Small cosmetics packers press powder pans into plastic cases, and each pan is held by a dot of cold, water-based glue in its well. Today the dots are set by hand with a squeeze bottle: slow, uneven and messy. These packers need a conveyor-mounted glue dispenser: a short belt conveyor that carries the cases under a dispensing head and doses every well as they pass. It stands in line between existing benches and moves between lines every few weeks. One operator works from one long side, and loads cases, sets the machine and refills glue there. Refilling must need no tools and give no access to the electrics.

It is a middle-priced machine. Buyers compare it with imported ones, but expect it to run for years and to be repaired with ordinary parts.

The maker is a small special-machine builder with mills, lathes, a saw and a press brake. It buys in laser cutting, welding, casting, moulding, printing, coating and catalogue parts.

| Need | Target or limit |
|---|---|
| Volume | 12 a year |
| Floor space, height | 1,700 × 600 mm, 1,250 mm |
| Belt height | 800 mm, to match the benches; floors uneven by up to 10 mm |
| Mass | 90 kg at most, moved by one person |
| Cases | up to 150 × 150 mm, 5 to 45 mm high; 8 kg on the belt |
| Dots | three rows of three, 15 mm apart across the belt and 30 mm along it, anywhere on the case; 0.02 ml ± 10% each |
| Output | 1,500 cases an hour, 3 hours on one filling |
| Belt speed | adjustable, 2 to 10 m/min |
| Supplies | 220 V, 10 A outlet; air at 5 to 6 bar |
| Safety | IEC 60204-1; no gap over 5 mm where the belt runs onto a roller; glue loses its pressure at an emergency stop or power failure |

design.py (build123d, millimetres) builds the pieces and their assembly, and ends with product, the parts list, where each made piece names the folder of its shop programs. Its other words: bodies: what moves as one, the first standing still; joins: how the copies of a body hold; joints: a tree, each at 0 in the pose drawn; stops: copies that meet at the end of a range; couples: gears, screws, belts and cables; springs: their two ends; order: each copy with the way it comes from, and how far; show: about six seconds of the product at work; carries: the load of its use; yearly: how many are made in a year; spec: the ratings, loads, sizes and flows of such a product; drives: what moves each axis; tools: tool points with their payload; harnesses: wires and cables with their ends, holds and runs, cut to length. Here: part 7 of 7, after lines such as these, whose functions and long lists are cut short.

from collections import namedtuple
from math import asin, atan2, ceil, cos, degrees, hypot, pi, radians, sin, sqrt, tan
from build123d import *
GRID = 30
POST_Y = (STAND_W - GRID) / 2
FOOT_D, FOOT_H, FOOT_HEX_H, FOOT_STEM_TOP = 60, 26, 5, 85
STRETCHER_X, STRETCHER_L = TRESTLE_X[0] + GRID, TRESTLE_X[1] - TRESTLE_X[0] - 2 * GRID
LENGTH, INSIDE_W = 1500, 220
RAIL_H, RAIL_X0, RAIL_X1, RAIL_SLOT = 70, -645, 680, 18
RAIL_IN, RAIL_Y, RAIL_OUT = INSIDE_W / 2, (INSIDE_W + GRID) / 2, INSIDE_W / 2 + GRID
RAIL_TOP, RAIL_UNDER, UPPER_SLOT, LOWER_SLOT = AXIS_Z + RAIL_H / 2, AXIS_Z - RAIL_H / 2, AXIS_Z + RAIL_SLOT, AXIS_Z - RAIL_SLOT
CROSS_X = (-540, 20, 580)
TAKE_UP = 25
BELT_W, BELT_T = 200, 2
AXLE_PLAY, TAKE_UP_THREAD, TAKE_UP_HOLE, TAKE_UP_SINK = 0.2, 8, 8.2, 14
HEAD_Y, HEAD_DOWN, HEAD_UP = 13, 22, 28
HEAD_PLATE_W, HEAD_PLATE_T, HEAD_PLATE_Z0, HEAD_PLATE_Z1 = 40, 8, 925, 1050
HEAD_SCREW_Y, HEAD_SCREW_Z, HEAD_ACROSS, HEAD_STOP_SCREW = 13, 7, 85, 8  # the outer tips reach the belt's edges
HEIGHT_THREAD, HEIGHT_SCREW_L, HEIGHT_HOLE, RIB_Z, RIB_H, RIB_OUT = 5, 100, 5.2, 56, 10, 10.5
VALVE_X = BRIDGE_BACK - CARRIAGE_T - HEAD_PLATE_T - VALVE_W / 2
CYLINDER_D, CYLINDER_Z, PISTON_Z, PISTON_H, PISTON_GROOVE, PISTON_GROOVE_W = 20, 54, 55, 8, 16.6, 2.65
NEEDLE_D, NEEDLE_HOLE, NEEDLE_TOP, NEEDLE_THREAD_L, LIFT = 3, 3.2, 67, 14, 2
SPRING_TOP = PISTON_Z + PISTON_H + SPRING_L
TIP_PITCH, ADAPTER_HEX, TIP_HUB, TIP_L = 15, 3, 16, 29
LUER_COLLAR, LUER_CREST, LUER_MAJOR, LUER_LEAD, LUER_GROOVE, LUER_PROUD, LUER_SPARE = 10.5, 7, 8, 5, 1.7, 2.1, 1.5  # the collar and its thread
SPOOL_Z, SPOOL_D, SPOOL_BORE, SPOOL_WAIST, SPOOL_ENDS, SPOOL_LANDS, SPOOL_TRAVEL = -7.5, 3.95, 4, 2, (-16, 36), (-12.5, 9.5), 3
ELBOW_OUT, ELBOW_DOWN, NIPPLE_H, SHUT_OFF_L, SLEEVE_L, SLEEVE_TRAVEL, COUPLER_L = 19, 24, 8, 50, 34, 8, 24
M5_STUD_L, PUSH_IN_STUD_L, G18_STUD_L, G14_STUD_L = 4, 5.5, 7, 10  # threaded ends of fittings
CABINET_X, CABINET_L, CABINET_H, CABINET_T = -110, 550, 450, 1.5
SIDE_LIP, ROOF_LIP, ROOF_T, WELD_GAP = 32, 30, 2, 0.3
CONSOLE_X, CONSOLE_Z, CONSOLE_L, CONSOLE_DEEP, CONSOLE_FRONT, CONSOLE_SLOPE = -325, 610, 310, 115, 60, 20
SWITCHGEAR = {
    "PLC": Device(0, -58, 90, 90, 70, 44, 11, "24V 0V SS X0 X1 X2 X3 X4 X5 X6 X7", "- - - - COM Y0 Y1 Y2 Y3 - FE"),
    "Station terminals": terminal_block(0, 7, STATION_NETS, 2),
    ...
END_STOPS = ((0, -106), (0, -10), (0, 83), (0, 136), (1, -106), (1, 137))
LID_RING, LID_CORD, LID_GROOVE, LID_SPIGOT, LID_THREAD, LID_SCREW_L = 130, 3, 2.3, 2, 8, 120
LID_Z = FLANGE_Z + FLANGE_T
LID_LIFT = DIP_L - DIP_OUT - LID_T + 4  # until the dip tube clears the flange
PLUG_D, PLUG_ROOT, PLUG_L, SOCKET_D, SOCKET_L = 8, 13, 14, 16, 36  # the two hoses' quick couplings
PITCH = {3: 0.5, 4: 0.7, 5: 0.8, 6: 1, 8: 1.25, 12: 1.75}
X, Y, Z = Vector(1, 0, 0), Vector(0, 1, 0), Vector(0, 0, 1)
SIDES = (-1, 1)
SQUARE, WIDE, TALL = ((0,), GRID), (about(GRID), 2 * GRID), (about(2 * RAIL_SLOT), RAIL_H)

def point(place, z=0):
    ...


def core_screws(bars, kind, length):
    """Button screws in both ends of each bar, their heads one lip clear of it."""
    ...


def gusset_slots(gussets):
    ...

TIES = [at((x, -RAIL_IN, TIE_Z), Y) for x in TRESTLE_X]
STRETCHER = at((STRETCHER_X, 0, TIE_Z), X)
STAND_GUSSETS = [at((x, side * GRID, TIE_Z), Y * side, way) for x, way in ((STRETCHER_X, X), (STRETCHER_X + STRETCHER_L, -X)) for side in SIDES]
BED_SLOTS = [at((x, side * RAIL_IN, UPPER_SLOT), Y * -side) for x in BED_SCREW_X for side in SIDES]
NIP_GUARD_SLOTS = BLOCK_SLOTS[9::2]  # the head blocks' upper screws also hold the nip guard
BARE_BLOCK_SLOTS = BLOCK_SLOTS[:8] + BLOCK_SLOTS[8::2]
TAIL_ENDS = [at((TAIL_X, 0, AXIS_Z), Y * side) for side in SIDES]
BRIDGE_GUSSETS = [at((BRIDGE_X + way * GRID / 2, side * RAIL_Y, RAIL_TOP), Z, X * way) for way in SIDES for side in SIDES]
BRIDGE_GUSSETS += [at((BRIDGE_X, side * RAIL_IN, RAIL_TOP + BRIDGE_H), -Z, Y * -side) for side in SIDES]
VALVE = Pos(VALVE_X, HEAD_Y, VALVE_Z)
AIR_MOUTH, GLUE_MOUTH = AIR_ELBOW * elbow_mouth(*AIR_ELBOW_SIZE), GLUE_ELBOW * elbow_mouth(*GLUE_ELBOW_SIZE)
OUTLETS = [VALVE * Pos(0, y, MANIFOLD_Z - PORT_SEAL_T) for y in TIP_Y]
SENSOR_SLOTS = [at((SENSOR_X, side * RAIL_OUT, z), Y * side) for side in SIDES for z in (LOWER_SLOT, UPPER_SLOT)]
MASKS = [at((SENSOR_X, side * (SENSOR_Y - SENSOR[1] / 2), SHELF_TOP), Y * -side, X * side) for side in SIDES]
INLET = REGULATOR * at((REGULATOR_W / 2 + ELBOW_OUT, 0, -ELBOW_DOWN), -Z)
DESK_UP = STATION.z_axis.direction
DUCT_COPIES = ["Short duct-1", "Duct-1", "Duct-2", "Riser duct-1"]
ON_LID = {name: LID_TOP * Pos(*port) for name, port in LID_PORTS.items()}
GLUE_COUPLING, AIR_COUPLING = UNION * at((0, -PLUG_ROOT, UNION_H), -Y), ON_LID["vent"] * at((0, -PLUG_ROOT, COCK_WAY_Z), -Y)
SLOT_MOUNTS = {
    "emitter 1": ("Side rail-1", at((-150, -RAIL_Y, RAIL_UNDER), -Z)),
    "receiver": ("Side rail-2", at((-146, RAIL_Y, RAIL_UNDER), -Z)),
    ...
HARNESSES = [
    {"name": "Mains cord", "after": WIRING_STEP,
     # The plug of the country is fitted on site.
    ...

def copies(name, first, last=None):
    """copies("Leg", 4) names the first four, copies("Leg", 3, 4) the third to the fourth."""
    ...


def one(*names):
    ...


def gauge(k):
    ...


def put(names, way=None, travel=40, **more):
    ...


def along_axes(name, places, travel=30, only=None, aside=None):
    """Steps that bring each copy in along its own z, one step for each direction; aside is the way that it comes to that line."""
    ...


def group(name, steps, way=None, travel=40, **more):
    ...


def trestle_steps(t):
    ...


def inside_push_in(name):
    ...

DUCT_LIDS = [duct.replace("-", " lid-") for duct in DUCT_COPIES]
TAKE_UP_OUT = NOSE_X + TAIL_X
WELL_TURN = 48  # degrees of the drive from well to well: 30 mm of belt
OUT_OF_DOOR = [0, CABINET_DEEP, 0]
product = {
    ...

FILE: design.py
    "stops": [
        {"joint": "needle", "at": 0, "between": one("Needle", "Seat insert")},
        {"joint": "needle", "at": LIFT, "between": one("Needle", "Stroke screw")},
        *[{"joint": "take-up", "at": end, "between": one("Tail axle", "Near tail block")} for end in (TAKE_UP_OUT - TAKE_UP, TAKE_UP_OUT)],
        *[{"joint": "head height", "at": end, "between": one("Head plate", "Head clamp screw")} for end in (-HEAD_DOWN, HEAD_UP)],
        *[{"joint": "head across", "at": side * HEAD_ACROSS - HEAD_Y, "between": ["Head slot nut-1", stop]} for side, stop in zip(SIDES, copies("Head stop nut", 2))],
    ],
    "couples": [
        {"follows": "drive roller", "drive": "belt drive", "between": one("Roller pulley", "Motor pulley"), "belt": "Timing belt-1"},
        {"follows": "tail roller", "drive": "drive roller", "between": ["Roller shell-2", "Roller shell-1"], "belt": "Conveyor belt-1"},
        *[{"follows": f"take-up screw {k}", "drive": "take-up", "ratio": 360 / PITCH[TAKE_UP_THREAD], "between": [f"Take-up screw-{k}", "Tail axle-1"]} for k in (1, 2)],
        # With its two clamp screws eased, the head hangs on the self-locking height screw: 0.8 a turn.
        {"follows": "height screw", "drive": "head height", "ratio": 360 / PITCH[HEIGHT_THREAD], "between": one("Height screw", "Head plate")},
    ],
    "springs": [{"copy": "Valve spring-1", "from": ["needle", point(VALVE, PISTON_Z + PISTON_H)], "to": ["head", point(VALVE, SPRING_TOP)]}],
    "drives": [
        # The motor's rated 0.45 N m through 25:1 at 73%; its top speed of 1400 rpm gives 56 rpm, or 12.7 m/min of belt.
        {"joint": "belt drive", "by": one("Gearmotor case", "Gearmotor shaft"), "rated": 8, "peak": 10, "speed": 336, "brake": False},
        # 307 mm2 of piston at 4 and 6 bar, less the spring's 53 N at full lift.
        {"joint": "needle", "by": one("Air body", "Piston"), "rated": 70, "peak": 130, "speed": 100, "brake": False},
        # An estimate of the coil's pull, less that of the valve's own return spring.
        {"joint": "pilot air", "by": one("Solenoid coil", "Solenoid spool"), "rated": 3, "peak": 6, "speed": 200, "brake": False},
        {"joint": "tank air", "by": one("Dump coil", "Dump spool"), "rated": 3, "peak": 6, "speed": 200, "brake": False},
    ],
    "tools": [
        {"on": "Slider bed-1", "at": [VALVE_X, 0, RAIL_TOP + BELT_T], "payload_kg": 10},
        {"on": "Dispensing tip-2", "at": point(OUTLETS[1], -ADAPTER_HEX - TIP_L), "payload_kg": 0},
    ],
    "carries": [{"on": one("Slider bed"), "newtons": 100}],
    "harnesses": HARNESSES,
    "order": [
        put("Stretcher-1"),
        put(copies("Hanger nut", 6) + ["Frame earth nut-1", "Stand gusset nut-1", "Stand gusset nut-3"], -X, 560),
        put(["Stand gusset nut-5", "Stand gusset nut-7"], X),
        *along_axes("Stretcher screw", core_screws([STRETCHER], WIDE, STRETCHER_L)),
        put(copies("Tie", 2), Y, 150),
        put(["Stand gusset nut-2", "Stand gusset nut-6"], -Y, 80),
        put(["Stand gusset nut-4", "Stand gusset nut-8"], Y, 80),
        put(copies("Stand gusset", 4), Z),
        *along_axes("Stand gusset screw", gusset_slots(STAND_GUSSETS), aside=Z * 60),
        *along_axes("Tie screw", core_screws(TIES, WIDE, INSIDE_W)),
        *trestle_steps(0),
        *trestle_steps(1),
        *group("conveyor frame", [
            put("Side rail-1"),
            *[step for k, x in enumerate(CROSS_X, 1) for step in group(f"cross member {k}", [
                put(f"Cross member-{k}"), put(f"Cross member screw-{2 * k - 1}", -Y), put(f"Cross member screw-{2 * k}", Y)], X, RAIL_X1 + GRID - x)],
            put("Side rail-2", X, RAIL_X1 - RAIL_X0),
            put(copies("Bed nut", 8) + copies("Guide nut", 3) + copies("Side guard nut", 4) + copies("Motor plate nut", 4) + copies("Sensor bracket nut", 4) + copies("Solenoid nut", 2)
                + copies("Regulator bracket nut", 2) + copies("Console nut", 3) + copies("Glue air plate nut", 2)
                + copies("Bridge gusset nut", 8)[::2] + copies("Block nut", 9, 16), X, RAIL_X1 - RAIL_X0),
            put(copies("Block nut", 8), -X, 60),
        ], X, 1150),
        put(copies("Tail cover nut", 4), -X, 190),
        *group("drive end", [
            put("Drive shaft-1"), put("Drive disc-2", Y, 110), put("Roller shell-1", -Y, 240), put("Drive disc-1", -Y, 50),
            put(["Bearing inner ring-1", "Bearing outer ring-1"], -Y), put(["Bearing inner ring-2", "Bearing outer ring-2"], Y, 80),
            put("Near head block-1", -Y), put("Far head block-1", Y, 90),
        ], X, 70),
        *group("tail end", [
            put("Roller shell-2"), *along_axes("Tail hub", TAIL_ENDS),
            *group("tail axle", [put("Tail axle-1"), put(["Bearing inner ring-4", "Bearing outer ring-4"], Y, 50)], Y, 250),
            put(["Bearing inner ring-3", "Bearing outer ring-3"], -Y, 50), *along_axes("Circlip", TAIL_ENDS, 40),
            put("Near tail block-1", -Y), put("Far tail block-1", Y), put(copies("Take-up screw", 2), -X, 75), put(copies("Screw keeper", 2), -X),
        ], -X, 70),
        *along_axes("Block screw", BARE_BLOCK_SLOTS),
        put("Nip guard-1", Z),
        *along_axes("Nip guard screw", NIP_GUARD_SLOTS, aside=-Z * 90),
        put(copies("Nip guard shim", 4), Z),  # the shims drop over the started screws, which are then tightened
        put("Slider bed-1", Z),
        *along_axes("Bed screw", BED_SLOTS, aside=-Z * 90),
        put(copies("Bed shim", 8), Z),
        put("Conveyor belt-1", in_place="opened"),  # led round the slackened rollers, pinned shut, and stretched by 0.3%
        put(copies("Take-up lock screw", 2), Z),
        put(copies("Cover strip", 2), -Z),
        put("Tail cover-1", -Z),
        put(copies("Tail cover screw", 4), -Z),
        put(copies("Side guard", 2), Z),
        put(copies("Side guard screw", 4), Z),
        *group("drive", [
            put(one("Gearmotor case", "Gearmotor shaft")), put("Motor plate-1", Y, 50), put(copies("Gearmotor screw", 4), Y),
        ], Y, 200),
        put(copies("Motor plate screw", 4), Y),
        put("Guard back-1", Y),
        put(copies("Guard pillar", 4), Y),
        put(copies("Key", 2), Z, 10),
        put(one("Motor pulley", "Roller pulley"), Y),
        put(copies("Pulley set screw", 2), Z, 15),
        put("Timing belt-1", in_place="wound"),  # it is endless, and slides on together with its two pulleys
        *group("guard cover", [put("Guard band-1"), put("Guard face-1", Y)], Y, 50),
        put(copies("Guard screw", 4), Y),
        put("Guide-1", Z),
        put(copies("Guide screw", 3), Z),
        put(copies("Bridge gusset", 4), Z),
        put(copies("Bridge gusset screw", 8)[::2], Z),
        *[step for k in (1, 2) for step in group(f"bridge post {k}", [
            put(f"Bridge post-{k}"), put([f"Bridge gusset nut-{2 * k}", f"Bridge gusset nut-{2 * k + 4}"], -Z), put(f"Bridge gusset nut-{2 * k + 8}", Z)], Z)],
        *along_axes("Bridge gusset screw", gusset_slots(BRIDGE_GUSSETS), only=(2, 4, 6, 8)),
        put(copies("Bridge gusset", 5, 6), Z),
        *along_axes("Bridge gusset screw", gusset_slots(BRIDGE_GUSSETS), only=(10, 12), aside=X * 80),
        *group("bridge bar", [
            put("Bridge bar-1"), put(["Head slot nut-1", "Bridge gusset nut-9", "Bridge gusset nut-11"] + copies("Head stop nut", 2), Y, 2 * RAIL_OUT),
            put(copies("Head stop screw", 2), -X), put("Bridge cap-1", -Y), put("Bridge cap-2", Y),
        ], Z),
        *along_axes("Bridge gusset screw", gusset_slots(BRIDGE_GUSSETS), only=(9, 11), aside=X * 80),
        *group("glue valve", [
            put("Air body-1"), put("Needle O-ring-1", Z), put("Seal retainer-1", Z),
            *group("fluid body", [put("Fluid body-1"), put("Lip seal-1", Z)], -Z),
            put(copies("Fluid body screw", 4), -Z, 45),
            *group("seat", [put("Valve seat-1"), put("Seat insert-1", Z), put("Needle guide-1", Z), put("Seat O-ring-1", Z)], -Z),
            # The piston is set 4 under the needle's end, so that the needle seats while the piston is still clear of its floor.
            *group("needle", [put("Needle-1"), put("Piston-1", Z), put("Piston nut-1", Z), put("Piston O-ring-1", Z)], Z, 90),
            put("Valve spring-1", Z), put("Valve cap-1", Z), put(copies("Valve cap screw", 4), Z),
            *group("stroke screw", [put("Stroke screw-1"), put("Stroke lock nut-1", -Z)], Z),
            put("Air elbow-1", -X), put("Glue elbow-1", -X), put("Manifold lock nut-1", -Z),
            *group("manifold", [
                put("Manifold-1"), put("Manifold seal-1", Z), put("Port sealing washer-4", Y), put("Manifold plug-1", Y),
                put(copies("Port sealing washer", 3), -Z), put(copies("Luer adapter", 3), -Z),
                *[put(f"Dispensing tip-{k}", -Z, 10, lead=LUER_LEAD, at=point(place)) for k, place in enumerate(OUTLETS, 1)],
            ], -Z),
            put("Head plate-1", X), put(copies("Valve mount screw", 2), X),
            *group("carriage", [put("Head carriage-1"), put("Height screw-1", Z, HEIGHT_SCREW_L + 5), put("Height screw nut-1", -Z, 80)], Z, 130),
            put(copies("Head washer", 2), -X), put(copies("Head clamp screw", 2), -X),
        ], -X),
        put(copies("Carriage screw", 2), -X),
        put(copies("Sensor bracket", 2), Z, 80),
        *along_axes("Sensor bracket screw", SENSOR_SLOTS),
        put(one("Beam emitter", "Beam receiver"), Z),
        put(copies("Sensor washer", 4), Z),
        put(copies("Sensor screw", 4), Z),
        *along_axes("Beam mask", MASKS, 12),
        *group("solenoid valve", [
            put(one("Solenoid valve", "Solenoid coil", "Solenoid spool")), put("Solenoid outlet fitting-1", Z), put(one("Solenoid inlet fitting", "Silencer"), -Z),
        ], -Y),
        put(copies("Solenoid screw", 2), -Y),
        put("Regulator bracket-1", -Y),
        put(copies("Regulator bracket screw", 2), -Y),
        *group("air set", [
            put(one("Regulator body", "Regulator knob", "Regulator bowl")), put("Inlet elbow-1", X), put("Inlet nipple-1", -Z),
            put(one("Shut-off body", "Shut-off sleeve"), -Z), put("Coupler plug-1", -Z), put("Outlet tee-1", -X),
            put("Pilot air fitting-1", -X), put("Tank air fitting-1", Y), put(gauge(1), -Y),
        ], -Z, 50),
        put("Regulator ring nut-1", Z, 50),
        *group("cabinet", [
            put("Cabinet shell-1"), put("Earth stud-1", X, 20), put(copies("Plate boss", 4), Y), put("Cabinet floor-1", -Z),
            put(one("Partition") + copies("Frame hinge bar", 2), Z, CABINET_H),
            put("Cable rail-1", Z), put("Cabinet roof-1", Z), put("Mullion-1", Y),
            put("Earth nut-1", X, 20), put(copies("Clamp stud", 2), -Z),
            put(copies("Lead gland", 4) + copies("Small gland", 2) + copies("Cable gland", 2) + copies("Large gland", 2), Z),
            put(copies("Large gland nut", 2), -Z), put(copies("Small gland nut", 8), -Z), put("Cable gland-3", X), put("Small gland nut-9", -X),
        ], path=[[0, 0, -2], [0, 320, 0]]),
        *[step for k, inward in enumerate((60, 60, -60), 1) for step in (
            put(f"Hanger plate-{k}", path=[[0, 0, -10], [0, -45, 0], [0, 0, -60], [inward, 0, 0], [0, 240, 0]]),
            put(copies("Hanger screw", 2 * k - 1, 2 * k), path=[[0, 0, -60], [inward, 0, 0], [0, 180, 0]]))],
        put("Frame earth washer-1", -Z),
        put("Frame earth screw-1", -Z),
        put("Large gland-3", -X),
        put("Large gland nut-3", X),
        *group("mounting plate", [
            put("Mounting plate-1"), put(copies("Mounting plate nut", 12), -Y),
            put(copies("DIN rail", 2) + DUCT_COPIES, Y), put(copies("DIN rail screw", 4) + copies("Duct screw", 8), Y, 50),
        ], path=[[-7, 0, 0], [0, 300, 0]]),
        put(copies("Mounting plate screw", 4), Y),
        *[put(device, Y) for device in one(*SWITCHGEAR)],
        put(copies("End stop", len(END_STOPS)), path=[[0, 130, 0], [-10, 0, 0], [0, 140, 0]]),

        *group("console", [
            put("Console back-1"), put(copies("Console end", 2), Y), put("Console hood-1", Y, CONSOLE_DEEP),
            put(copies("Console cover nut", 2), path=[[0, 0, 10], [0, 35, 0], [0, 0, -30]]), put(copies("Console cover nut", 3, 4), path=[[0, 0, 10], [0, -35, 0], [0, 0, -30]]),
            put(["Cable gland-4", "Large gland-4"], -Y), put(["Small gland nut-10", "Large gland nut-4"], path=[[0, 40, 0], [0, 0, -60]]),
            put(one("Touch panel", "Touch panel glass"), DESK_UP, 60),
            put(one("Control station", "Emergency stop button", "Start button", "Stop button", "Reset button", "Purge button"), DESK_UP, 70),
            *[put((copies("Touch panel screw", 4) + copies("Station screw", 4))[k::2], path=[list(DESK_UP * -20), [0, -35 * side, 0], [0, 0, -100]])
              for k, side in enumerate(SIDES)],
            *group("switch box", [put("Main switch-1"), put(copies("Large gland", 5, 6), -Z)], Y), put(copies("Switch box screw", 4), -Y),
            put(one("Switch plate", "Switch handle"), Y), put(copies("Switch screw", 4), Y),
        ], Y, 60),
        put(copies("Console screw", 3), Y),
        *group("stop box", [put(one("Stop box", "Outfeed emergency stop button")), put("Cable gland-5", -Z)], Y),
        put(copies("Stop box screw", 2), Y),
        *group("glue air set", [
            put("Glue air plate-1"), put(one("Tank regulator", "Tank regulator knob"), Y), put(copies("Tank regulator screw", 2), Y), put(gauge(2), Y),
            *group("dump valve", [put(one("Dump valve", "Dump coil", "Dump spool")), put(["Dump fitting-1", "Silencer-2"], X), put("Dump fitting-2", -X)], Y),
            put(copies("Dump valve screw", 2), Y),
        ], Y),
        put(copies("Glue air plate screw", 2), Y),
        *group("glue tank", [put("Tank base-1"), put("Tank shell-1", Z), put("Tank flange-1", Z), put("Lid O-ring-1", Z)], path=[[0, 0, ROOF_LIP + 5], OUT_OF_DOOR]),
        put(copies("Tank screw", 4), -Z),
        *[step for k, side in enumerate(SIDES, 1) for step in (
            *group(f"interlock {k}", [
                put(f"Interlock holder-{k}"), put(copies("Interlock holder nut", 2 * k - 1, 2 * k), X * side),
                put(f"Interlock switch-{k}", Y), put(copies("Interlock screw", 4 * k - 3, 4 * k - 2), -Y),
            ], path=[[20 * side, 0, 0], [0, 60, 0]]),
            put(copies("Interlock holder screw", 2 * k - 1, 2 * k), X * -side))],
        put(one("Glue jar", "Jar bail"), path=[[0, 0, LID_Z], OUT_OF_DOOR]),
        *group("tank lid", [
            put("Tank lid-1"), put("Lid handle-1", Z), put(one("Vent valve", "Vent valve knob", "Air coupling"), Z), put(one("Dip tube fitting", "Relief valve"), Z),
            put(gauge(3), path=[[0, 0, G18_STUD_L + 1], [0, 60, 0]]), put("Dip tube-1", -Z, 70), put(one("Dip tube union", "Glue coupling"), Z),
        ], path=[[0, 0, LID_LIFT], OUT_OF_DOOR]),
        *[step for k in range(1, 5) for step in group(f"lid screw {k}", [put(f"Wing screw-{k}"), put(f"Lid spacer-{k}", -Z, LID_SCREW_L + 5)], path=[[0, 0, 60], OUT_OF_DOOR])],
        put(one("Tie mount", "Loom clamp", "Speed cable clamp"), Z),
        put(copies("Clamp nut", 2), Z),  # clamp nuts, earth nuts and glands are only run on here, and tightened once the wires lie in them
        put("Tie mount-2", -X),
        put(copies("Tie mount", 5, 7), X),
        *along_axes("Slot mount", [place for _, place in SLOT_MOUNTS.values()], 15),
        put("Earth washer-1", path=[[60, 0, 0], [0, 220, 0]]),
        put("Earth top nut-1", path=[[60, 0, 0], [0, 220, 0]]),
        put(DUCT_LIDS, Y, 250),
        put("Console cover-1", -Z),
        put(copies("Console cover screw", 4), -Z),
        put("Door gasket-1", Y),
        *group("control door", [
            put("Control door-1"), put("Door hinge bar-1", -Y), put("Earth stud-2", -Y), put("Interlock magnet-1", -Y), put(copies("Interlock screw", 3, 4), Y),
            put(copies("Clamp stud", 3, 4), Y), put(["Tie mount-3", "Tie mount-4", "Loom clamp-2", "Speed cable clamp-2"], -Y), put(copies("Clamp nut", 3, 4), -Y),
            put("Earth nut-2", -Y), put("Earth washer-2", -Y), put("Earth top nut-2", -Y),
            put(one("Lock housing", "Lock spindle"), Y), put("Lock nut-1", -Y), put("Lock cam-1", -Y), put("Cam washer-1", -Y), put("Cam screw-1", -Y),
            put(one("Speed controller", "Speed knob"), Y, 110), put(copies("Speed controller screw", 2), Y), put(copies("Speed controller nut", 2), -Y, 110),
            put(copies("Hinge base", 2) + copies("Hinge leaf", 2), Y), put(copies("Hinge screw", 9, 12), Y),
        ], path=[[-8, 0, 0], [0, 120, 0]]),
        put(copies("Hinge screw", 4), Y),
        *group("tank door", [
            put("Tank door-1"), put("Door hinge bar-2", -Y), put("Interlock magnet-2", -Y), put(copies("Interlock screw", 7, 8), Y),
            put(one("Latch housing", "Latch knob"), Y), put("Lock nut-2", -Y), put("Lock cam-2", -Y), put("Cam washer-2", -Y), put("Cam screw-2", -Y),
            put(copies("Hinge base", 3, 4) + copies("Hinge leaf", 3, 4), Y), put(copies("Hinge screw", 13, 16), Y),
        ], path=[[8, 0, 0], [0, 60, 0]]),
        put(copies("Hinge screw", 5, 8), Y),
    ],
    "show": [
        {"move": {"head across": -53, "tank air": SPOOL_TRAVEL}, "seconds": 0.7},
        {"move": {"head across": 27, "head height": -10}, "seconds": 1},
        {"move": {"belt drive": 360}, "seconds": 1.2, "steady": True},
        *[step for well in (1, 2, 3) for step in (
            {"move": {"belt drive": 360 + (well - 0.5) * WELL_TURN, "pilot air": SPOOL_TRAVEL, "needle": LIFT}, "seconds": 0.15, "steady": True},
            {"move": {"belt drive": 360 + well * WELL_TURN, "pilot air": 0, "needle": 0}, "seconds": 0.15, "steady": True})],
        {"move": {"belt drive": 720}, "seconds": 0.8, "steady": True},
        {"move": {"door lock": 90, "door latch": 90, "head height": 18, "tank air": 0}, "seconds": 0.5},
        {"move": {"control door": 100, "tank door": 100}, "seconds": 1.3},
    ],
    "spec": {
        "size": [LENGTH, 2 * POST_Y + FOOT_D, HEAD_PLATE_Z1],
        "grams": 70000,
        "volts": 220,
        "watts": 200,
        "mates": [["Side rail-1", "slot I6"], ["Bridge bar-1", "slot I6"], ["Drive shaft-1", "keyed shaft 16"], ["Shut-off body-1", "G1/4 port"], ["Fluid body-1", "G1/8 port"]],
        "flows": [{"of": "glue", "bar": 4, "in": point(GLUE_MOUTH, -2), "out": point(OUTLETS[1], 1 - ADAPTER_HEX - TIP_L),
                   "open": {"needle": LIFT}, "shut": {"needle": 0}, "bore": 1.2},
                  {"of": "air", "bar": 6, "in": point(INLET, NIPPLE_H + SHUT_OFF_L + COUPLER_L - 2), "out": inside_push_in("pilot"),
                   "open": {"air shut-off": 0}, "shut": {"air shut-off": SLEEVE_TRAVEL}, "bore": 2},
                  {"of": "air", "bar": 6, "in": inside_push_in("inlet"), "out": inside_push_in("outlet"), "open": {"pilot air": SPOOL_TRAVEL}, "shut": {"pilot air": 0}},
                  {"of": "air", "bar": 4, "in": inside_push_in("dump inlet"), "out": inside_push_in("dump outlet"), "open": {"tank air": SPOOL_TRAVEL}, "shut": {"tank air": 0}},
                  {"of": "air", "bar": 4, "in": point(AIR_COUPLING, SOCKET_L - 2), "out": point(ON_LID["vent"], 2 - G18_STUD_L), "open": {"tank vent": 0}, "shut": {"tank vent": 90}},
                  {"of": "air", "bar": 6, "in": point(AIR_MOUTH, -2), "out": point(VALVE * Pos(0, CYLINDER_D / 3, (CYLINDER_Z + PISTON_Z) / 2))}],
        "work": [{"drive": "belt drive", "by": "motor", "out": "drive roller", "travel": 360, "newtons": 6000, "rated": 8000},
                 {"drive": "needle", "by": "fluid", "out": "needle", "travel": LIFT, "newtons": 60, "rated": 123}],
        "loads": [{"in": "Tank shell-1", "bar": 4}, {"joint": "drive roller", "newton_metres": 8}],
    },
}
